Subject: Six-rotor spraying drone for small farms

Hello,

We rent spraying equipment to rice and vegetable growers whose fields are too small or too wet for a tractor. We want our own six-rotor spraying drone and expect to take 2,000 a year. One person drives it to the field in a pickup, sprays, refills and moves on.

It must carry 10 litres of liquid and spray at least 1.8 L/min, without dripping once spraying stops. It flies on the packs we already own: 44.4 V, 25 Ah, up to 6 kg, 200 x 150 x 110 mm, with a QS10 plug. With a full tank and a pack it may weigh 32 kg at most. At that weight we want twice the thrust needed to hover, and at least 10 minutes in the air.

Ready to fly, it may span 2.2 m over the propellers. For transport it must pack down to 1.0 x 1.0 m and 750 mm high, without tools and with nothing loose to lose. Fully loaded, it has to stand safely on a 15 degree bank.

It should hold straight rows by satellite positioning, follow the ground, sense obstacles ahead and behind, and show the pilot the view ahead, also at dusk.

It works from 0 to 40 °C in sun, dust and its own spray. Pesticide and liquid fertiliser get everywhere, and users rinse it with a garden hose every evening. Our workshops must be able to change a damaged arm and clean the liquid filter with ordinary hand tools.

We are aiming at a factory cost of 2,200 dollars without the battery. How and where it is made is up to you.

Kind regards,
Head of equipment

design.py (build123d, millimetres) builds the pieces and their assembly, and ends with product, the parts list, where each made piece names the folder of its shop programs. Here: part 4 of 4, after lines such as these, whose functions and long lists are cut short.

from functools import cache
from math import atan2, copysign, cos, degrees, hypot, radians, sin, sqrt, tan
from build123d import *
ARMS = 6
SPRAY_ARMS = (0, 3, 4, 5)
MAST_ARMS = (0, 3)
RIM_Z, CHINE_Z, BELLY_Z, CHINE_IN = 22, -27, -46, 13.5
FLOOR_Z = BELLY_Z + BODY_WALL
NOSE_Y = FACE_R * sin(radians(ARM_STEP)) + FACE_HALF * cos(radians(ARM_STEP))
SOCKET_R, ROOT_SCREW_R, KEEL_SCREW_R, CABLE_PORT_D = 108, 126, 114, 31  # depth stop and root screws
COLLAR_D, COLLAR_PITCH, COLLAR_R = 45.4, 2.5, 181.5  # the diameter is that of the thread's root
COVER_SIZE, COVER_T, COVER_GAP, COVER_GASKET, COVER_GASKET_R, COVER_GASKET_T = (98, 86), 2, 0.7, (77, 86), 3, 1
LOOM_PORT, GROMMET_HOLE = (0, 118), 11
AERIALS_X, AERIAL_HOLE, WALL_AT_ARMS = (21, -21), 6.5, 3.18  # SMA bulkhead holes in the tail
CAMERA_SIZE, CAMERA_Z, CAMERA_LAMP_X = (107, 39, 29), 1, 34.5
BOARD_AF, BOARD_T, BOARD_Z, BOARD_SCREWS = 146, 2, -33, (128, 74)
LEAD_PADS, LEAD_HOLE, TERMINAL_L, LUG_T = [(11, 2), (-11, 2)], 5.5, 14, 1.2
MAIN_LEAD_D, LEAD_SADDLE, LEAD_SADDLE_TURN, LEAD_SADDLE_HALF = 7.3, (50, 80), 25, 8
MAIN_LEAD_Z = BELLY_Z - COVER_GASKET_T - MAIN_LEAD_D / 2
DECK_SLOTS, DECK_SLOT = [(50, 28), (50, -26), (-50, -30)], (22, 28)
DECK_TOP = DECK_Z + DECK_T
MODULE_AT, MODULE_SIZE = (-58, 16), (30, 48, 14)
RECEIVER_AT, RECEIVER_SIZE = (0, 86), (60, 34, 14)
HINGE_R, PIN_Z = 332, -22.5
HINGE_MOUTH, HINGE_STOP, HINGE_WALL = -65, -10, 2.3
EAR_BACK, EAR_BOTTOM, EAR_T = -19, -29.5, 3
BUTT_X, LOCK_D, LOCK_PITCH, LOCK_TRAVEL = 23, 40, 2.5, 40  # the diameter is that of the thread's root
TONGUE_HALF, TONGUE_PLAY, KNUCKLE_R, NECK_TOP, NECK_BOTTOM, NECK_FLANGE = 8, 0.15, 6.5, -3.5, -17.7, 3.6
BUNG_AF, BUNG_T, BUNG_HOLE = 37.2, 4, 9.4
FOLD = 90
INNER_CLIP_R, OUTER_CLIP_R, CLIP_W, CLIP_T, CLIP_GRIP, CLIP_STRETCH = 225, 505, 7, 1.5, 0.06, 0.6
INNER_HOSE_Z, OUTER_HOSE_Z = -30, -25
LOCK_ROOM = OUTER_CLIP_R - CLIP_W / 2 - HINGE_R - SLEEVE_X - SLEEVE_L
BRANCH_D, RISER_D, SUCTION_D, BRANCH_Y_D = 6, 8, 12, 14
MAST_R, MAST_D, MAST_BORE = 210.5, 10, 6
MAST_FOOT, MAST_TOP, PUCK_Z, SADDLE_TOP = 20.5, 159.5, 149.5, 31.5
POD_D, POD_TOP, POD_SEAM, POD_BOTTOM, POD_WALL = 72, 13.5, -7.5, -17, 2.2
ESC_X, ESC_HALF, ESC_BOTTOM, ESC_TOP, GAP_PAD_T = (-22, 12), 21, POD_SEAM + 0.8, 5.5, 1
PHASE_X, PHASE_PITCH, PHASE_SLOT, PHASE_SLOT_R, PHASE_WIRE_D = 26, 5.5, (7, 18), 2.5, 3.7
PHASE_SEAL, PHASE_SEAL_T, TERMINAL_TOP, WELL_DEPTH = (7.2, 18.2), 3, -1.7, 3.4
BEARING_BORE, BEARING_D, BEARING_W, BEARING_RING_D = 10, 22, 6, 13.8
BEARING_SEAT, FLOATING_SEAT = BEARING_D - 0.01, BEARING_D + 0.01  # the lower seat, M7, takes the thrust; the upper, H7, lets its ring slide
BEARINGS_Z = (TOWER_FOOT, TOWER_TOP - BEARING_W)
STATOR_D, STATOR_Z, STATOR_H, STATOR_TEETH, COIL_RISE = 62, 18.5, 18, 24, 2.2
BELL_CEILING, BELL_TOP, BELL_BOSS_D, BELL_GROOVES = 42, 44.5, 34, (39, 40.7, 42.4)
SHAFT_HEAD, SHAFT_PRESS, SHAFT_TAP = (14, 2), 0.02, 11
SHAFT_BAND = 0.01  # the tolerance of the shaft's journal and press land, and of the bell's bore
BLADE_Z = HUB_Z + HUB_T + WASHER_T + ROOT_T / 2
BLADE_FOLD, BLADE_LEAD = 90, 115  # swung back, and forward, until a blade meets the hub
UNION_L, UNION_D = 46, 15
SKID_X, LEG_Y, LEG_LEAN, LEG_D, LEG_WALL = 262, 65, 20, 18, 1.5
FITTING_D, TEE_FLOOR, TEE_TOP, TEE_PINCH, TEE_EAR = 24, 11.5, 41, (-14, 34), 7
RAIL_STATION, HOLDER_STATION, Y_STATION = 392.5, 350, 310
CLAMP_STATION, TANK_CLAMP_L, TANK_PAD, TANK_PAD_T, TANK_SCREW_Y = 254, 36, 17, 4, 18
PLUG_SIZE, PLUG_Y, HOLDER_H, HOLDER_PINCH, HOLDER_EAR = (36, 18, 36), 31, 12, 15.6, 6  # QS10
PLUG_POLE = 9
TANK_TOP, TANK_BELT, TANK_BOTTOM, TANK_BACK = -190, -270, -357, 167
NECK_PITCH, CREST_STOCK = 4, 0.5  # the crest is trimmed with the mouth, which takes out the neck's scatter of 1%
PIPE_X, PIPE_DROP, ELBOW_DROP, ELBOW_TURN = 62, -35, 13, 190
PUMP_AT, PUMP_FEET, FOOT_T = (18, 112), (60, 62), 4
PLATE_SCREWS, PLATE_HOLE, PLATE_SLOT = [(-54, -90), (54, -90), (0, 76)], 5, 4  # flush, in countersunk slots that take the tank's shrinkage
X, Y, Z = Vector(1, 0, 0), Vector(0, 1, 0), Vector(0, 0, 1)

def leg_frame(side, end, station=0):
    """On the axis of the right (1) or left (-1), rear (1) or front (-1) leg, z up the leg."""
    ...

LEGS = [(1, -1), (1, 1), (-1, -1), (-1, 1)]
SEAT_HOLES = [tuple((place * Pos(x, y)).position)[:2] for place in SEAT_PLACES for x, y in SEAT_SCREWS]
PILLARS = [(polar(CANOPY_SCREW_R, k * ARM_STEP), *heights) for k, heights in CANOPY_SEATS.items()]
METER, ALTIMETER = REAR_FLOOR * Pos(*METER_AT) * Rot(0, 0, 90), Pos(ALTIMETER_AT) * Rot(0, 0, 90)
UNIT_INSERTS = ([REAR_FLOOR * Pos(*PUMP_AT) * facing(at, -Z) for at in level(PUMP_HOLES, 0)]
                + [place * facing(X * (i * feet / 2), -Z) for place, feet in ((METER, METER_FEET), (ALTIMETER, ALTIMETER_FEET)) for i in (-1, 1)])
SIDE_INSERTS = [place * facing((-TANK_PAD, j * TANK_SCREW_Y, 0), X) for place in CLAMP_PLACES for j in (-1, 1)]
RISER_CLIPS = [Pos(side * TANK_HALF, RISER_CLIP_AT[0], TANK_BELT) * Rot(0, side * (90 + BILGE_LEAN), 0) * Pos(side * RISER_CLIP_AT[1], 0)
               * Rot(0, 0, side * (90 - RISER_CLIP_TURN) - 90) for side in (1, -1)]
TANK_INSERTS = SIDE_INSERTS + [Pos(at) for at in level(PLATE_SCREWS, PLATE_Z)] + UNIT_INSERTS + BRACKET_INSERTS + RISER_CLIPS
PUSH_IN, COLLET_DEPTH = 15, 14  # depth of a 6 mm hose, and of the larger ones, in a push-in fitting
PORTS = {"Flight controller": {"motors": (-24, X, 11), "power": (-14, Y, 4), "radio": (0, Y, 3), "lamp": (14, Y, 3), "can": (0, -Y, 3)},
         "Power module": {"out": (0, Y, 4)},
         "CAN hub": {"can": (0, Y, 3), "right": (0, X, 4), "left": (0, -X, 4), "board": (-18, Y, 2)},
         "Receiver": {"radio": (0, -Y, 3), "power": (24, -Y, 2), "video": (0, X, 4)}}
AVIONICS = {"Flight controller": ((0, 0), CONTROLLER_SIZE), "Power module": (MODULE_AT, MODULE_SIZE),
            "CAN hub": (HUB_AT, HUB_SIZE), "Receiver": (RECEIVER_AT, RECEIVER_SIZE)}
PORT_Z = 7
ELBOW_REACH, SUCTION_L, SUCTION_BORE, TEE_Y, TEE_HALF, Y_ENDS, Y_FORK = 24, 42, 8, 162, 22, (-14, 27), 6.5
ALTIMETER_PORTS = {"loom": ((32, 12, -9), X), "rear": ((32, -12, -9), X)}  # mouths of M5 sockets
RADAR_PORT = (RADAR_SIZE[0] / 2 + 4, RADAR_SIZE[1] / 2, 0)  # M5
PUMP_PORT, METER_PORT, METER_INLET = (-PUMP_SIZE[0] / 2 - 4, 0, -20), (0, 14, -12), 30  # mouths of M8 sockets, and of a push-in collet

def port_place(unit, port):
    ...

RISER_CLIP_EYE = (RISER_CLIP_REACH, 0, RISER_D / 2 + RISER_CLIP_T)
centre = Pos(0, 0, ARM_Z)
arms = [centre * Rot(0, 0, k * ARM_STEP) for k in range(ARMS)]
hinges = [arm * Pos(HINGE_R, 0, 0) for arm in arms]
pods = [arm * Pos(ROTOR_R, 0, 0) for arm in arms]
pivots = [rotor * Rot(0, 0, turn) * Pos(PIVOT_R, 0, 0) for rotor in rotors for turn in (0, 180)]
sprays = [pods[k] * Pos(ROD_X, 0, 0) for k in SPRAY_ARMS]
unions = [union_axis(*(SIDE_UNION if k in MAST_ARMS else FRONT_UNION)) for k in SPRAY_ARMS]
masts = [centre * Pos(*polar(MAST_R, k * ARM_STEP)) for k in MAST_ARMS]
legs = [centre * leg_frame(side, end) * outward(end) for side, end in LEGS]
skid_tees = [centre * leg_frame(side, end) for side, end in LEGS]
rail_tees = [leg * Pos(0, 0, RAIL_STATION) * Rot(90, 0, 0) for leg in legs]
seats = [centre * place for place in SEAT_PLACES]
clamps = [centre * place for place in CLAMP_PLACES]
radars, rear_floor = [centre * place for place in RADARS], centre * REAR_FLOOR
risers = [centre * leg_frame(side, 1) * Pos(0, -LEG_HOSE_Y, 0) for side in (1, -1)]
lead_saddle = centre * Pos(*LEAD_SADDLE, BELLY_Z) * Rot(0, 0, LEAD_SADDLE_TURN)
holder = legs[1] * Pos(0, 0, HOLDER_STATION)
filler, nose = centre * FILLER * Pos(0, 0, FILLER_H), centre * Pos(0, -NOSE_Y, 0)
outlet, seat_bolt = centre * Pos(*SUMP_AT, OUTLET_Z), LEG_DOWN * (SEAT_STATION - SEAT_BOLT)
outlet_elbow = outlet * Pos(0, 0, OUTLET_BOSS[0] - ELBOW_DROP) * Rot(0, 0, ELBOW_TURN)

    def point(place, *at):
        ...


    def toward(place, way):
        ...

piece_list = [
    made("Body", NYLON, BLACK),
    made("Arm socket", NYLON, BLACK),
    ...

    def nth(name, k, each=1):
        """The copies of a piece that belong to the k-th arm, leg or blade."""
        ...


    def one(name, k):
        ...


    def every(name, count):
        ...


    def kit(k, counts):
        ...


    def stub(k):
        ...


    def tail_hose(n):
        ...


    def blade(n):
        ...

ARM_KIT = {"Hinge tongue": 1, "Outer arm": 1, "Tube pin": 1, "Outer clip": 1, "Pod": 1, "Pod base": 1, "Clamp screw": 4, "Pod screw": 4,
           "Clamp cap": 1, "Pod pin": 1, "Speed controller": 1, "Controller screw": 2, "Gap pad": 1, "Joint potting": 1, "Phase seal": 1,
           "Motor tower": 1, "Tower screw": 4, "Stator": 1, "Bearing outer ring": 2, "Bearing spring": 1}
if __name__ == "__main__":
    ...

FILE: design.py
    ROTOR_KIT = {"Bearing inner ring": 2, "Bearing spacer": 1, "Motor shaft": 1, "Motor bell": 1, "Magnet ring": 1, "Shaft washer": 1, "Shaft screw": 1,
                 "Propeller hub": 1, "Hub screw": 4, "Blade pin": 2, "Blade washer": 4, "Blade spring": 2, "Propeller strap": 1, "Strap screw": 2,
                 "Strap post": 2}
    NOZZLE_KIT, UNION_KIT = {"Nozzle body": 1, "Nozzle cap": 1, "Fan tip": 1}, {"Union": 1, "Union collar": 2}
    SPRAY_KIT = {"Rod flange": 1, "Flange screw": 4, "Drop rod": 1, "Rod screw": 1, "Nozzle screw": 1, **NOZZLE_KIT, **UNION_KIT}

    # Pod and mast saddle are split clamps, which their screws draw onto the arm; metal threads are set with threadlocker
    bodies = {"frame": ["Body-1"], "filler cap": ["Filler cap-1", "Filler seal-1", "Vent valve-1"]}
    joints = [{"name": "filler cap", "type": "screw", "on": "frame", "moves": "filler cap", "at": point(filler, 0, 0, 0),
               "axis": toward(filler, Z), "pitch": NECK_PITCH, "range": [0, 720], "comes_out": True}]
    joins, stops, drives, unlocked, blades_in, arms_down = [], [], [], {}, {}, {}
    for k in range(ARMS):
        arm, sleeve, rotor, fold, lock = (f"{name} {k + 1}" for name in ("arm", "sleeve", "rotor", "fold", "lock"))
        bodies[arm] = kit(k, ARM_KIT) + ([*kit(SPRAY_ARMS.index(k), SPRAY_KIT), tail_hose(SPRAY_ARMS.index(k))] if k in SPRAY_ARMS else [])
        bodies[sleeve], bodies[rotor] = nth("Lock sleeve", k), kit(k, ROTOR_KIT)
        stowed = {f"blade {2 * k + 1}": BLADE_FOLD, f"blade {2 * k + 2}": -BLADE_FOLD}
        off = {lock: 360 * LOCK_TRAVEL / LOCK_PITCH}
        arms_down[fold] = FOLD
        unlocked.update(off)
        blades_in.update(stowed)
        joints += [
            {"name": fold, "type": "hinge", "on": "frame", "moves": arm, "at": point(hinges[k], 0, 0, PIN_Z), "axis": toward(arms[k], Y),
             "range": [0, FOLD], "after": {**off, **stowed}, "holds_by": [one("Hinge tongue", k), one("Hinge yoke", k)]},
            # the sleeve leaves the yoke's thread after four turns, and then rides on the arm as far as the outer clip
            {"name": lock, "type": "screw", "on": arm, "moves": sleeve, "at": point(hinges[k], BUTT_X, 0, 0), "axis": toward(arms[k], X),
             "pitch": LOCK_PITCH, "range": [0, 360 * LOCK_ROOM / LOCK_PITCH], "comes_out": True},
            {"name": rotor, "type": "hinge", "on": arm, "moves": rotor, "at": point(pods[k], 0, 0, STATOR_Z), "axis": [0, 0, 1]}]
        stops += [{"joint": joint, "at": at, "between": [one(a, k), one(b, k)]} for joint, at, a, b in (
            (fold, 0, "Hinge tongue", "Hinge yoke"), (lock, 0, "Lock sleeve", "Hinge tongue"),
            (lock, 360 * LOCK_ROOM / LOCK_PITCH, "Lock sleeve", "Outer clip"))]
        # 0.053 N m/A: 26 A without end, 57 A at the peak (crests; 19 and 40 A rms in a phase); 6500 rpm
        # the propeller takes 1.2 N m at 4200 rpm in a hover at 29 kg, and 2.9 N m at 6500 rpm, where it lifts 112 N
        drives.append({"joint": rotor, "by": [one("Stator", k), one("Magnet ring", k)], "rated": 1.4, "peak": 3, "speed": 39000})
        for n in (2 * k, 2 * k + 1):
            bodies[f"blade {n + 1}"] = [blade(n), one("Blade bush", n)]
            joints.append({"name": f"blade {n + 1}", "type": "hinge", "on": rotor, "moves": f"blade {n + 1}", "at": point(pivots[n], 0, 0, BLADE_Z),
                           "axis": [0, 0, 1], "range": [-BLADE_FOLD, BLADE_LEAD] if k % 2 else [-BLADE_LEAD, BLADE_FOLD],
                           "holds_by": [one("Blade washer", 2 * n + 1), blade(n)]})
            # the inner rings are a push fit, which the shaft's screw clamps
            joins += [[one("Blade pin", n), one("Propeller hub", k), "press"], [one("Blade bush", n), blade(n), "press"],
                      [one("Bearing inner ring", n), one("Motor shaft", k), "press"]]
        joins += [[one("Inner clip", k), stub(k), "press"], [one("Bearing outer ring", 2 * k), one("Motor tower", k), "press"]]
        joins += [[one(a, k), one(b, k), how] for a, b, how in (
            ("Outer arm", "Hinge tongue", "glue"), ("Tube pin", "Hinge tongue", "glue"), ("Outer clip", "Outer arm", "press"),
            ("Pod pin", "Pod", "press"), ("Phase seal", "Pod", "press"), ("Joint potting", "Speed controller", "glue"),
            ("Gap pad", "Speed controller", "glue"), ("Stator", "Motor tower", "glue"), ("Magnet ring", "Motor bell", "glue"),
            ("Motor shaft", "Motor bell", "press"), ("Lead bung", "Hinge yoke", "press"))]
    for n in range(len(SPRAY_ARMS)):
        joins += [[one("Nozzle body", n), one("Drop rod", n), "clamp"], [tail_hose(n), one("Nozzle body", n), "press"],
                  [one("Union", n), tail_hose(n), "press"]]
    for n in range(len(LEGS)):
        joins += [[one("Skid tee", n), one("Leg", n), "clamp"], [one("Rail tee", n), one("Rail", n // 2), "clamp"],
                  [one("Tank clamp", n), one("Leg", n), "clamp"], [one("Foot", n), one("Skid", n // 2), "press"]]
        joins += [[insert, one("Tank clamp", n), "press"] for insert in nth("Pinch insert", n, 2)]
        joins += [[one("Tee insert", n), one("Skid tee", n), "press"], [one("Tee insert", n + 4), one("Rail tee", n), "press"]]
    for n in range(2):
        joins += [[one("Branch Y", n), one("Branch clip", n), "snap"], [one("Grommet", n), "Body-1", "snap"],
                  [one("Tail insert", n), "Body-1", "press"], [one("Terminal post", n), "Power board-1", "solder"]]
        joins += [[insert, one("Mast strap", n), "press"] for insert in nth("Saddle insert", n, 2)]
    joins += [[insert, "Body-1", "press"] for insert in every("Seat insert", len(SEAT_HOLES)) + every("Canopy insert", len(PILLARS))]
    joins += [[f"{unit}-1", "Deck-1", "glue"] for unit in AVIONICS]  # adhesive pads
    joins += [["Body-1", socket_copy, "overmould"] for socket_copy in every("Arm socket", ARMS)]
    joins += [["Tail lamp-1", "Body-1", "glue"], ["Canopy gasket-1", "Body-1", "glue"], ["Cover gasket-1", "Body-1", "glue"],
              ["Plug holder-1", "Leg-2", "clamp"], ["Plug holder-1", "Battery plug-1", "clamp"], ["Holder insert-1", "Plug holder-1", "press"],
              ["Vent valve-1", "Filler cap-1", "snap"], ["Filler seal-1", "Filler cap-1", "press"],
              ["Meter elbow-1", "Flow meter-1", "press"], ["Suction hose-1", "Meter elbow-1", "press"],
              ["Suction hose-1", "Pump-1", "press"], ["Pump tee-1", "Pump-1", "press"]]

    # ------------------------------------------------------------ order of assembly

    def put(names, way=None, travel=40, place=Pos(), **more):
        step = {"put": [names] if isinstance(names, str) else names, **more}
        return step if way is None else {**step, "from": toward(place, way), "travel": travel}

    def aside(name, steps, way, travel, place=Pos(), **more):
        return [{"group": name, "steps": steps}, put("@" + name, way, travel, place, **more)]

    def leg_steps(m):
        n, at = m // 2, legs[m]
        steps = [put(one("Leg", m))]
        steps += aside(f"tank clamp {m + 1}", [put(one("Tank clamp", m)), put(nth("Pinch insert", m, 2), -Y, 25, clamps[m])], -Z, 280, at)
        if m % 2:
            steps += [put(one("Branch clip", n), -Y, 20, at), put(one("Clip screw", n), -Y, 30, at), put(one("Branch Y", n), -Y, 30, at)]
        if m == 1:
            steps += [put("Plug holder-1", Z, 100, holder), put("Holder insert-1", -X, 20, holder), put("Battery plug-1", -Z, 40, holder),
                      put("Holder screw-1", X, 25, holder)]
        return aside(f"leg {m + 1}", steps, -Z, 70, at)

    def gear_steps(n):
        pair, up = (2 * n, 2 * n + 1), toward(legs[2 * n], Z)
        steps, skid = [put(one("Rail", n))], [put(one("Skid", n))]
        for m in pair:
            steps += [put(one("Rail tee", m), -Z, 40, rail_tees[m]), put(one("Tee insert", m + 4), -X, 15, rail_tees[m]),
                      put(one("Tee screw", m + 4), X, 25, rail_tees[m]), *leg_steps(m),
                      put(one("Locating screw", m + 4), -Z, 20, rail_tees[m]), put(one("Leg seat", m), Z, 40, legs[m]),
                      put(one("Leg bolt", m), Y, 40, seats[m]), put(one("Leg nut", m), -Y, 20, seats[m])]
            skid += [put(one("Skid tee", m), Y * LEGS[m][1], 220), put(one("Locating screw", m), -Z, 20, skid_tees[m]),
                     put(one("Tee insert", m), -X, 15, skid_tees[m])]
        skid += [put(one("Foot", pair[0]), Y, 70), put(one("Foot", pair[1]), -Y, 70)]
        steps += aside(f"skid {n + 1}", skid, -Vector(up), 45) + [put(one("Tee screw", m), X, 25, skid_tees[m]) for m in pair]
        return aside(f"gear {n + 1}", steps, -Z, 40) + [put(nth("Seat screw", n, 6), -Z, 20)]

    def drive_steps(k):
        races = [[one(race, n) for race in ("Bearing outer ring", "Bearing inner ring")] for n in (2 * k, 2 * k + 1)]
        bell = [put(one("Motor bell", k)), put(one("Motor shaft", k), Z, 50), put(one("Magnet ring", k), -Z, 40)]
        motor = [put(one("Motor tower", k)), put(races[0], -Z, 15), put(one("Bearing spacer", k), Z, 25), put(one("Bearing spring", k), Z, 15),
                 put(races[1], Z, 15), put(one("Stator", k), Z, 30), *aside(f"bell {k + 1}", bell, Z, 40), put(one("Shaft washer", k), -Z, 10),
                 put(one("Shaft screw", k), -Z, 20)]
        return [put(one("Pod", k)), put(one("Pod pin", k), Z, 15), put(one("Phase seal", k), Z, 15), *aside(f"motor {k + 1}", motor, Z, 30),
                put(nth("Tower screw", k, 4), -Z, 35), put(one("Speed controller", k), -Z, 30), put(nth("Controller screw", k, 2), -Z, 30),
                put(one("Joint potting", k), in_place="poured"), put(one("Gap pad", k), -Z, 20)]

    def arm_steps(k):
        at = arms[k]
        outer = [put(one("Outer arm", k)), put(one("Hinge tongue", k), -X, 50, at), put(one("Tube pin", k), Y, 40, at)]
        steps = [put(stub(k)), *aside(f"yoke {k + 1}", [put(one("Hinge yoke", k)), put(one("Lead bung", k), -X, 70, at)], X, 70, at)]
        steps += [put(nth("Hinge screw", 3 * k + n, 2), way, 15, at) for n, way in enumerate((Z, Y, -Y))]
        steps += [put(one("Inner clip", k), -X, 135, at), *aside(f"outer arm {k + 1}", outer, X, 45, at), put(one("Hinge pin", k), -Y, 55, at)]
        steps += [put(screw_name, way, 15, at) for screw_name, way in zip(nth("Pin screw", k, 2), (Y, -Y))]
        steps += [put(one("Lock sleeve", k), X, 330, at, lead=LOCK_PITCH, at=point(at, 0, 0, 0)), put(one("Outer clip", k), X, 180, at),
                  *aside(f"drive {k + 1}", drive_steps(k), Z, 50), put(one("Clamp cap", k), -Z, 30), put(nth("Clamp screw", k, 4), Z, 30),
                  put(one("Pod base", k), -Z, 30), put(nth("Pod screw", k, 4), -Z, 25)]
        # the root cap is run on loosely before the arm is pushed through it, and tightened last
        return [put(one("Root ring", k), X, 20, at), put(one("Root cap", k), X, 20, at, lead=COLLAR_PITCH, at=point(at, 0, 0, 0)),
                *aside(f"whole arm {k + 1}", steps, X, 90, at), *[put(name, way, 55) for name, way in zip(nth("Root screw", k, 2), (Z, -Z))]]

    def radar_steps(n, bracket, way):
        steps = [put(bracket), put(one("Radar", n), Y, 20, radars[n]), put(nth("Radar screw", n, 2), -Y, 12, radars[n])]
        return aside(f"radar {n + 1}", steps, way, 60)

    def tank_steps():
        """The clamps slide on the splayed legs until they suit the tank's width, and are pinched last."""
        screws, washers = (every(name, len(UNIT_INSERTS)) for name in ("Unit screw", "Unit washer"))
        steps = [put("Tank-1"), *[put(one("Tank insert", n), Z, 25, place) for n, place in enumerate(TANK_INSERTS)],
                 *[put(one(name, n), Z, 25, place) for n, place in enumerate(RISER_CLIPS) for name in ("Riser clip", "Riser screw")],
                 put("Battery plate-1", Z), put(every("Plate screw", len(PLATE_SCREWS)), Z), put("Strainer-1", -Z), put("Outlet seal-1", -Z),
                 put("Outlet cover-1", -Z, lead=NECK_PITCH, at=point(outlet, 0, 0, 0)), put("Outlet elbow-1", -Z)]
        steps += aside("pump line", [put("Pump-1"), put("Pump tee-1", Y, 25, rear_floor), put("Suction hose-1", -Y, 25, rear_floor),
                                     put("Meter elbow-1", -Y, 25, rear_floor), put("Flow meter-1", -X, 25)], -Z, 60, rear_floor)
        steps += [put(washers[:-2], -Z, 65, rear_floor), put(screws[:-2], -Z, 65, rear_floor), put("Altimeter-1", -Z, 60),
                  put(washers[-2:], -Z, 65), put(screws[-2:], -Z, 65),
                  *radar_steps(1, "Radar bracket-1", Vector(toward(rear_floor, -Z))), put(every("Bracket screw", 2), -Z, 65, rear_floor)]
        return [*aside("tank", steps, -Z, 300), *[put(nth("Tank screw", n, 4), Z, 40, SIDE_INSERTS[4 * n]) for n in range(2)],
                *[put(nth("Pinch screw", m, 2), Y, 25, clamps[m]) for m in range(len(LEGS))]]

    def spray_steps(n):
        at = sprays[n]
        steps = [put(one("Drop rod", n)), put(one("Rod flange", n), Z, 55), put(one("Rod screw", n), X, 20, at), put(kit(n, NOZZLE_KIT), -Z, 30),
                 put(one("Nozzle screw", n), Y, 25, at)]
        return [*aside(f"drop rod {n + 1}", steps, -Z, 30), put(nth("Flange screw", n, 4), -Z, 55),
                {"put": [tail_hose(n)], "in_place": "threaded"},
                {"put": kit(n, UNION_KIT), "path": [toward(at, unions[n][1] * -(PUSH_IN + 1)), toward(at, Y * 60)]}]

    def mast_steps(n):
        return [put(one("Mast saddle", n), Z), *aside(f"mast strap {n + 1}", [put(one("Mast strap", n)), put(nth("Saddle insert", n, 2), -Z, 30)], -Z, 40),
                put(nth("Saddle screw", n, 2), Z), put(one("Mast", n), Z, 20), put(one("Navigation puck", n), Z, 20),
                put(nth("Mast screw", n, 2), Y, 35)]

    def propeller_steps(k):
        washers = nth("Blade washer", k, 4)
        steps = [put(one("Propeller hub", k)), put(nth("Blade pin", k, 2), -Z, 25), put(washers[::2], Z, 25)]
        for n in (2 * k, 2 * k + 1):
            steps += aside(f"bushed blade {n + 1}", [put(blade(n)), put(one("Blade bush", n), Z, 15)], Z, 30)
        steps += [put(washers[1::2], Z, 15), put(nth("Blade spring", k, 2), Z, 15), put(nth("Strap post", k, 2), Z, 20),
                  put(one("Propeller strap", k), Z, 15), put(nth("Strap screw", k, 2), Z, 20)]
        return aside(f"propeller {k + 1}", steps, Z, 20) + [put(nth("Hub screw", k, 4), Z, 30)]

    deck_steps = [put("Deck-1"), *radar_steps(0, "Nose bracket-1", Z), put(every("Nose screw", 2), Z, 40), put(every("Nose nut", 2), -Z, 20)]
    order = [put(every("Arm socket", ARMS)), put("Body-1", -Z), put(every("Seat insert", len(SEAT_HOLES)), -Z, 20), put(every("Tail insert", 2), Z, 20),
             put("Grommet-1", -Z, 15), put("Grommet-2", -Y, 15), put(every("Aerial", 2), Y, 25), put(every("Aerial nut", 2), -Y, 12),
             put(every("Canopy insert", len(PILLARS)), Z, 20),
             *aside("board", [put("Power board-1"), put(every("Terminal post", 2), -Z, 10)], Z, 100), put(every("Board screw", 4), Z, 90),
             put("Cover gasket-1", -Z, 20), put(every("Terminal screw", 2), -Z, 20),
             put(["Camera-1", "Camera lens-1", *every("Lamp glass", 2)], -Y, 30), put(every("Camera screw", 2), Y, 15), put("Tail lamp-1", Y, 20),
             *gear_steps(0), *gear_steps(1), put("Board cover-1", -Z, 20), put(every("Cover screw", 4), -Z, 20),
             put("Lead saddle-1", -Z, 20), put("Belly screw-1", -Z, 20), *[step for k in range(ARMS) for step in arm_steps(k)], *tank_steps(),
             *[step for n in range(len(SPRAY_ARMS)) for step in spray_steps(n)], *mast_steps(0), *mast_steps(1),
             *aside("deck", deck_steps, Z, 30), put(every("Deck screw", 4), Z, 30), put([f"{unit}-1" for unit in AVIONICS], Z, 30),
             put("Canopy gasket-1", Z, 160), put("Canopy-1", Z, 160), put(every("Wing screw", 2) + every("Canopy screw", 2) + every("Tail screw", 2), Z, 60),
             *aside("cap", [put("Filler cap-1"), put("Filler seal-1", -Z, 20, filler), put("Vent valve-1", Z, 20, filler)], Z, 30, filler,
                    lead=NECK_PITCH, at=point(filler, 0, 0, 0)),
             *[step for k in range(ARMS) for step in propeller_steps(k)]]

    # ------------------------------------------------------------ wiring and hoses

    # VBAT  44.4 V from the 12S pack by the QS10 plug and two AWG6 leads with bolted lugs. Pulling the plug cuts all drives.
    #       86 A in a hover at 29 kg, and for seconds 315 A with all six at full speed; no fuse may stop the rotors in flight.
    #       Each motor: three phases from its speed controller, which an arm lead feeds (XT60, 14 A) and throttles (M1 to M6).
    # VPUMP 44.4 V behind a 3 A fuse, 1.4 A: the pump, by the belly loom; the flight controller sets it (PUMP) and reads the meter (FLOW).
    # VMOD  44.4 V behind a 2 A fuse: the power module, whose +5V (0.7 A) feeds only the flight controller and its tail lamp.
    # VRX, VNAV    12 V from the flight converter, each behind a 1 A fuse: receiver (0.35 A); CAN hub and pucks (0.1 A).
    # VCAM, VRADAR 12 V from the payload converter, each behind a 1 A fuse: camera (0.5 A); radars and altimeter (0.5 A).
    # VMETER       5 V from a current-limited regulator on VRADAR, 0.02 A: the flow meter.
    # The pucks are alone on the first CAN bus; radars and altimeter have the second.
    # In braid and sleeves too the CAN pairs are twisted
    BUS = [("VNAV", "red", 0.1), ("CANH", "white", 0.05), ("CANL", "yellow", 0.05), ("GND", "black", 0.1)]
    RADAR_BUS = [("VRADAR", "red", 0.35), ("CAN2H", "white", 0.05), ("CAN2L", "yellow", 0.05), ("GND", "black", 0.35)]
    VIDEO = [(net, colour, 0.02) for net, colour in (("TXP", "orange"), ("TXN", "white"), ("RXP", "green"), ("RXN", "blue"))]
    THROTTLES = [(f"M{k + 1}", "white", 0.01) for k in range(ARMS)]
    DECK_OFF, DECK_ON = "Mast screw-4", "Receiver-1"  # leads are plugged into the open board first, and drawn up past the deck

    def feed(net, amps):
        return [(net, "red", amps), ("GND", "black", amps)]

    def end(copy, by, place, at, out, row=None, **more):
        return {"on": copy, "by": by, "at": point(place, *at), "out": toward(place, out), **({"row": toward(place, row)} if row else {}), **more}

    def socket(ref, **more):
        return {"board": "Power board-1", "ref": ref, **more}

    def port(unit, name, **more):
        _, way, pins = PORTS[unit][name]
        return end(f"{unit}-1", f"JST GH {pins}", centre * Pos(*AVIONICS[unit][0], DECK_TOP), port_place(unit, name), way, Z.cross(way),
                   keyed="label", **more)

    def hold(place, at, along, **how):
        return {**how, "at": point(place, *at), "along": toward(place, along)}

    def led(place, *points):
        return [point(place, *at) for at in points]

    def wires(cores, a, b, size="AWG28", first=(1, 1)):
        """Cores of (net, colour, amps) from pin to pin of two ends."""
        return [[net, f"{a}.{first[0] + n}", f"{b}.{first[1] + n}", f"{size} silicone {colour}", amps] for n, (net, colour, amps) in enumerate(cores)]

    def link(name, a, b, length, points, cores, size="AWG28", after=DECK_ON, cover="twisted", **holds):
        via = ["a", length, *points, "b"]
        return {"name": name, "after": after, "ends": {"a": a, "b": b}, "holds": holds, "runs": [{"via": via, "cover": cover} if cover else via],
                "wires": wires(cores, "a", "b", size)}

    def hose(name, d, a, b, holds, run, inside=None, colour="white"):
        return {"name": name, "ends": {"a": a, "b": b}, "holds": holds, "runs": [["a", *run, "b"]],
                "cables": [{"kind": f"{colour} PU hose {d}x{inside or d - 2}", "d": d, "from": "a", "to": "b"}]}

    def arm_lead(k):
        arm = arms[k]
        return {"name": f"Arm lead {k + 1}", "after": f"@whole arm {k + 1}",
                "ends": {"esc": end(one("Speed controller", k), "lead", pods[k], (ESC_X[0], 0, -1), -X, Y),
                         "power": socket(f"J{k + 2}"), "signal": socket(f"J{k + 8}")},
                "holds": {"fork": hold(arm, (94, 0, -2), X), "hinge": hold(hinges[k], (HINGE_STOP + BUNG_T / 2, 0, 0), X, by=one("Lead bung", k))},
                "runs": [{"via": ["esc", 396, *led(arm, (560, 0, 0), (HINGE_R + BUTT_X, 0, 4)), "hinge", 231, "fork"], "cover": "braid"},
                         ["fork", 57, *led(arm, (66, 0, 10)), "power"], ["fork", 40, "signal"]],
                "wires": wires([("GND", "black", 14), ("VBAT", "red", 14)], "power", "esc", "AWG12")
                + wires([THROTTLES[k], ("GND", "black", 0.01)], "signal", "esc", "AWG26", (1, 3))}

    def phases(k):
        return link(f"Phases {k + 1}", end(one("Stator", k), "lead", pods[k], (PHASE_X, 0, STATOR_Z - COIL_RISE), -Z, Y, pitch=PHASE_PITCH),
                    end(one("Speed controller", k), "solder", pods[k], (PHASE_X, 0, TERMINAL_TOP), Z, Y, pitch=PHASE_PITCH), 18, [],
                    [(phase, colour, 19) for phase, colour in zip("UVW", ("blue", "yellow", "orange"))], "AWG14", one("Speed controller", k), None)

    def main_lead(n, net, colour, lengths):
        i, (x, y) = 1 - 2 * n, LEAD_PADS[n]
        return {"name": f"Main lead {colour}", "after": "Seat screw-12",
                "ends": {"a": end(one("Terminal post", n), "ring M5", centre, (x, y, BOARD_Z - TERMINAL_L), Y, -Z, amps=150, mm2=16),
                         "b": end("Battery plug-1", "solder", holder, (-PLUG_POLE * i, PLUG_Y, PLUG_SIZE[2] / 2), Z)},
                "holds": {"saddle": hold(lead_saddle, (0, -i * LEAD_SADDLE_HALF, MAIN_LEAD_Z - BELLY_Z), X, by="Lead saddle-1", after="Lead saddle-1")},
                "runs": [["a", lengths[0], point(centre, x, COVER_SIZE[1] / 2, MAIN_LEAD_Z), "saddle", lengths[1], point(centre, 100 - 5 * i, 106 - 6 * i, -58), "b"]],
                "wires": wires([(net, colour, 86)], "a", "b", "AWG6")}

    def puck_lead(n):
        i = 1 - 2 * n
        way = [(MAST_R, 0, 20), (195, 0, 8), (SOCKET_R, 0, 8), (90, -22, 20), (84, -58, 42), (55, -84, 42)]
        return link(f"Puck lead {n + 1}", end(one("Navigation puck", n), "lead", masts[n], (0, 0, MAST_TOP), -Z, Y, pitch=1.2),
                    port("CAN hub", ("right", "left")[n], fitted_in_place=True), 395, led(centre, *[(i * x, y, z) for x, y, z in way]),
                    BUS, "AWG26", cover="sleeve")

    def aerial_lead(n):
        x = AERIALS_X[n]
        top = (x * 0.7, RECEIVER_AT[1] + 12, DECK_TOP + RECEIVER_SIZE[2])
        return {"name": f"Aerial lead {n + 1}", "after": DECK_ON,
                "ends": {"a": end(one("Aerial", n), "lead", centre, (x, NOSE_Y - 9, 0), -Y), "b": end("Receiver-1", "U.FL", centre, top, Z, exit=[0, 1, 0])},
                "runs": [["a", 80, point(centre, x * 0.8, 130, 25), "b"]], "cables": [{"kind": "coax", "d": 1.4, "from": "a", "to": "b"}]}

    def altimeter_port(name):
        at, way = ALTIMETER_PORTS[name]
        return end("Altimeter-1", "M5 4", centre * ALTIMETER, at, way, keyed="label")

    def radar_port(n, **more):
        return end(one("Radar", n), "M5 4", radars[n], RADAR_PORT, X, **more)

    def riser(n):
        i = 1 - 2 * n
        return hose(f"Riser {n + 1}", RISER_D, end("Pump tee-1", "fitting", rear_floor, (PIPE_X + i * TEE_HALF, TEE_Y, PIPE_DROP), X * i),
                    end(one("Branch Y", n), "fitting", risers[n], (0, 0, Y_STATION + Y_ENDS[0]), -Z),
                    {"clip": hold(centre * RISER_CLIPS[n], RISER_CLIP_EYE, Y, by=one("Riser clip", n))},
                    [(136, 254)[n], *led(centre, (i * 120, 135, -345)), "clip", 142, *led(centre, (i * 181, 48, -268), (i * 176, 42, -225))],
                    colour="black")

    def branch(n):
        k, side, abeam = SPRAY_ARMS[n], (0, 1, 1, 0)[n], SPRAY_ARMS[n] in MAST_ARMS
        i, (middle, down) = 1 - 2 * side, unions[n]
        # a side hose passes inboard of the rail and along the belly; a front hose is taped to the rail's tee, and hangs in a bight before it
        corner = centre * leg_frame(i, -1, RAIL_STATION - 3) * Rot(0, 0, i * 10)
        rail = hold(corner, (-i * (FITTING_D + BRANCH_D + 0.4) / 2, 0, 0), Y + Z / 4, by="tape", on=one("Rail tee", 2 * side))
        way = ([218, *led(centre, (i * 115, 38, -108), (i * 108, 24, -84), (i * 128, 10, -60), (i * 160, 2, -49))] if abeam
               else [138, *led(centre, (i * 130, 25, -118), (i * 113, -12, -100)), "rail", 159, *led(centre, (i * 110, -120, -93), (i * 104, -168, -43))])
        return hose(f"Branch {n + 1}", BRANCH_D,
                    end(one("Branch Y", side), "fitting", risers[side], (0, Y_FORK * (1 if abeam else -1), Y_STATION + Y_ENDS[1]), Z),
                    end(one("Union collar", 2 * n + 1), "fitting", sprays[n], middle - down * (UNION_L / 2), -(down + X).normalized()),
                    {**({} if abeam else {"rail": rail}), "inner": hold(arms[k], (INNER_CLIP_R, 0, INNER_HOSE_Z), X, by=one("Inner clip", k)),
                     "outer": hold(arms[k], (OUTER_CLIP_R, 0, OUTER_HOSE_Z), X, by=one("Outer clip", k))},
                    [*way, "inner", 281.5, *led(hinges[k], (0, i * (TONGUE_HALF + 4), EAR_BOTTOM - 3.5)), "outer", 142 if abeam else 119])

    loom_leg = centre * leg_frame(-1, 1) * Pos(0, LEG_D / 2 + 3, 0)

    belly_loom = {
        "name": "Belly loom", "after": "Pinch screw-8",
        "ends": {"feed": socket("J14", fitted_in_place=True), "spray": socket("J17", fitted_in_place=True), "bus": socket("J18", fitted_in_place=True),
                 "pump": end("Pump-1", "M8 4", rear_floor * Pos(*PUMP_AT), PUMP_PORT, -X),
                 "meter": end("Flow meter-1", "M8 3", centre * METER, METER_PORT, Y), "radar": altimeter_port("loom")},
        "holds": {"fork": hold(centre, (0, 100, 4), Y), "upper": hold(loom_leg, (0, 0, 350), Z, tie="Leg-4"),
                  "lower": hold(loom_leg, (0, 0, 205), Z, tie="Leg-4"), "belly": hold(rear_floor, (-118, PUMP_AT[1], -3), X, by="tape", on="Tank-1"),
                  "keel": hold(rear_floor, (0, 66, -1.8), X, by="tape", on="Tank-1")},
        "runs": [["feed", 105, "fork"], ["spray", 60, "fork"], ["bus", 50, "fork"],
                 {"via": ["fork", 245, *led(centre, (*LOOM_PORT, FLOOR_Z + 8), (*LOOM_PORT, BELLY_Z - 6), (-60, 105, -72), (-122, 86, -92)), "upper",
                          148, *led(loom_leg, (0, 4, CLAMP_STATION)), "lower", 130, *led(centre, (-176, 86, -322)), "belly"], "cover": "braid"},
                 {"via": ["belly", 47, "pump"], "cover": "sleeve"}, {"via": ["belly", 130, "meter"], "cover": "sleeve"},
                 {"via": ["belly", 135, point(rear_floor, -60, 76, -3), "keel", 95, "radar"], "cover": "sleeve"}],
        "wires": wires([("GND", "black", 1.4), ("VPUMP", "red", 1.4)], "feed", "pump", "AWG20")
        + wires([("PUMP", "white", 0.01), ("GND", "black", 0.01)], "spray", "pump", "AWG26", (1, 3))
        + wires([("VMETER", "red", 0.02), ("FLOW", "yellow", 0.01), ("GND", "black", 0.02)], "spray", "meter", "AWG26", (3, 1))
        + wires(RADAR_BUS, "bus", "radar", "AWG26")}
    camera_lead = {
        "name": "Camera lead", "after": DECK_OFF,
        "ends": {"camera": end("Camera-1", "lead", nose, (0, -1.2, CAMERA_Z), Y, X, pitch=1.2), "feed": socket("J21"),
                 "video": port("Receiver", "video", after=DECK_ON)},
        "holds": {"fork": hold(centre, (0, -138, CAMERA_Z), Y)},
        "runs": [{"via": ["camera", 29, "fork"], "cover": "sleeve"}, ["fork", 90, "feed"],
                 {"via": ["fork", 305, *led(centre, (22, -118, 18), (40, -114, 32), (46, -98, 48), (70, -45, 40), (70, 55, 38)), "video"], "cover": "twisted"}],
        "wires": wires(feed("VCAM", 0.5), "feed", "camera", "AWG26") + wires(VIDEO, "video", "camera", first=(1, 3))}

    harnesses = [
        *[make(k) for make in (phases, arm_lead) for k in range(ARMS)], *[make(n) for make in (puck_lead, aerial_lead, riser) for n in range(2)],
        *[branch(n) for n in range(len(SPRAY_ARMS))], belly_loom, camera_lead,
        main_lead(0, "VBAT", "red", (84, 125)), main_lead(1, "GND", "black", (106, 140)),
        # the loop lets the outlet cover come down and aside, so that the strainer comes out
        hose("Suction loop", SUCTION_D, end("Outlet elbow-1", "fitting", outlet_elbow, (ELBOW_REACH - COLLET_DEPTH, 0, 0), X),
             end("Flow meter-1", "fitting", centre * METER, (0, METER_INLET - COLLET_DEPTH, PIPE_DROP), Y), {}, [220], SUCTION_BORE),
        link("Radar lead front", radar_port(0, after=DECK_ON), socket("J23"), 62, ["deck", 140, *led(centre, (-60, -44, 40), (-54, -34, 26))],
             RADAR_BUS, "AWG26", DECK_OFF, "sleeve", deck=hold(centre, (-68, -74, DECK_TOP + 1.8), Y, by="tape", on="Deck-1", after=DECK_ON)),
        link("Radar lead rear", radar_port(1), altimeter_port("rear"), 105, [point(rear_floor, 92, 170, -10), "floor", 112],
             RADAR_BUS, "AWG26", "Bracket screw-1", "sleeve", floor=hold(rear_floor, (96, PUMP_AT[1], -1.8), Y, by="tape", on="Tank-1")),
        link("Control lead", port("Flight controller", "motors", after=DECK_ON), socket("J16"), 85, led(centre, (*DECK_SLOTS[1], 28)),
             THROTTLES + [("PUMP", "blue", 0.01), ("FLOW", "green", 0.01), *RADAR_BUS[1:]], after=DECK_OFF, cover=None),
        link("Module feed", end("Power module-1", "XT30", centre * Pos(*MODULE_AT, DECK_TOP), (0, -MODULE_SIZE[1] / 2, PORT_Z), -Y, X, after=DECK_ON),
             socket("J15"), 65, led(centre, (*DECK_SLOTS[2], 28)), [("GND", "black", 0.2), ("VMOD", "red", 0.2)], "AWG20", DECK_OFF),
        link("Controller feed", port("Power module", "out"), port("Flight controller", "power"), 70, led(centre, (-37, 60, 41)),
             [("+5V", "red", 0.7), ("VSENSE", "white", 0.01), ("GND", "black", 0.4), ("GND", "black", 0.4)], "AWG26"),
        link("Radio lead", port("Flight controller", "radio"), port("Receiver", "radio"), 27, [],
             [("SBUS", "white", 0.01), ("TELEMETRY", "green", 0.01), ("GND", "black", 0.01)]),
        link("Lamp lead", end("Tail lamp-1", "lead", centre, (0, NOSE_Y - 9, 0), -Y, X), port("Flight controller", "lamp"), 150,
             led(centre, (0, 132, 30), (0, 104, 52), (8, 68, 52)), [("+5V", "red", 0.1), ("STATUS", "green", 0.01), ("GND", "black", 0.1)]),
        link("Receiver feed", port("Receiver", "power", after=DECK_ON), socket("J20"), 110, led(centre, (36, 48, 42), (*DECK_SLOTS[0], 28)),
             feed("VRX", 0.35), "AWG26", DECK_OFF),
        link("CAN lead", port("Flight controller", "can"), port("CAN hub", "can"), 28, [], BUS[1:]),
        link("Hub feed", port("CAN hub", "board", after=DECK_ON), socket("J19"), 125, led(centre, (-30, -48, 42), (-43, -38, 28)),
             feed("VNAV", 0.1), "AWG26", DECK_OFF),
    ]

    # ------------------------------------------------------------ product

    def home(move):
        return dict.fromkeys(move, 0)

    product = {
        "name": "Agricultural spraying hexacopter, 10 L",
        "yearly": 2000,
        "pieces": {name: piece for entry in piece_list for name, piece in entry.items()},
        "bodies": bodies,
        "joins": joins,
        "joints": joints,
        "stops": stops,
        "drives": drives,
        "tools": [{"on": "Tank-1", "at": point(centre, 0, 0, TANK_BELT), "payload_kg": 10}],
        "balances": True,
        # the motor's fits: the shaft is pushed through its bearings and pressed into the bell
        "tolerances": {
            "Motor shaft": {"features": [{"at": [BEARING_BORE / 2, 0, STATOR_Z], "size": [-SHAFT_BAND, 0]},
                                         {"at": [(BEARING_BORE + SHAFT_PRESS) / 2, 0, BELL_CEILING], "size": [-SHAFT_BAND / 2, SHAFT_BAND / 2]}]},
            "Motor bell": {"features": [{"at": [BEARING_BORE / 2, 0, BELL_CEILING], "size": [0, SHAFT_BAND]}]},
            "Motor tower": {"features": [{"at": [d / 2, 0, z + BEARING_W / 2], "size": "JS7"}
                                         for d, z in zip((BEARING_SEAT, FLOATING_SEAT), BEARINGS_Z)]}},
        "harnesses": harnesses,
        "order": order,
        "show": [{"move": {f"rotor {k + 1}": 1800 if k % 2 else -1800 for k in range(ARMS)}, "seconds": 3, "steady": True},
                 {"move": {**blades_in, **unlocked}, "seconds": 0.8}, {"move": arms_down, "seconds": 1},
                 {"move": home(arms_down), "seconds": 1}, {"move": home({**blades_in, **unlocked}), "seconds": 0.8}],
        "carries": [{"on": ["Tank-1"], "newtons": 100}, {"on": ["Battery plate-1"], "newtons": 60}],
        "spec": {"grams": 12200, "volts": 44.4, "mates": [["Outlet cover-1", "G1/4"]],
                 "loads": [{"on": "Pod-1", "newtons": 118, "way": [0, 0, 1], "at": point(pods[0], 0, 0, POD_TOP)}],  # a drive's rated 12 kgf
                 "flows": [{"of": "water", "bar": 0, "in": point(filler, 0, 0, -20), "out": point(outlet_elbow, 20, 0, 0), "bore": 2}]},
    }
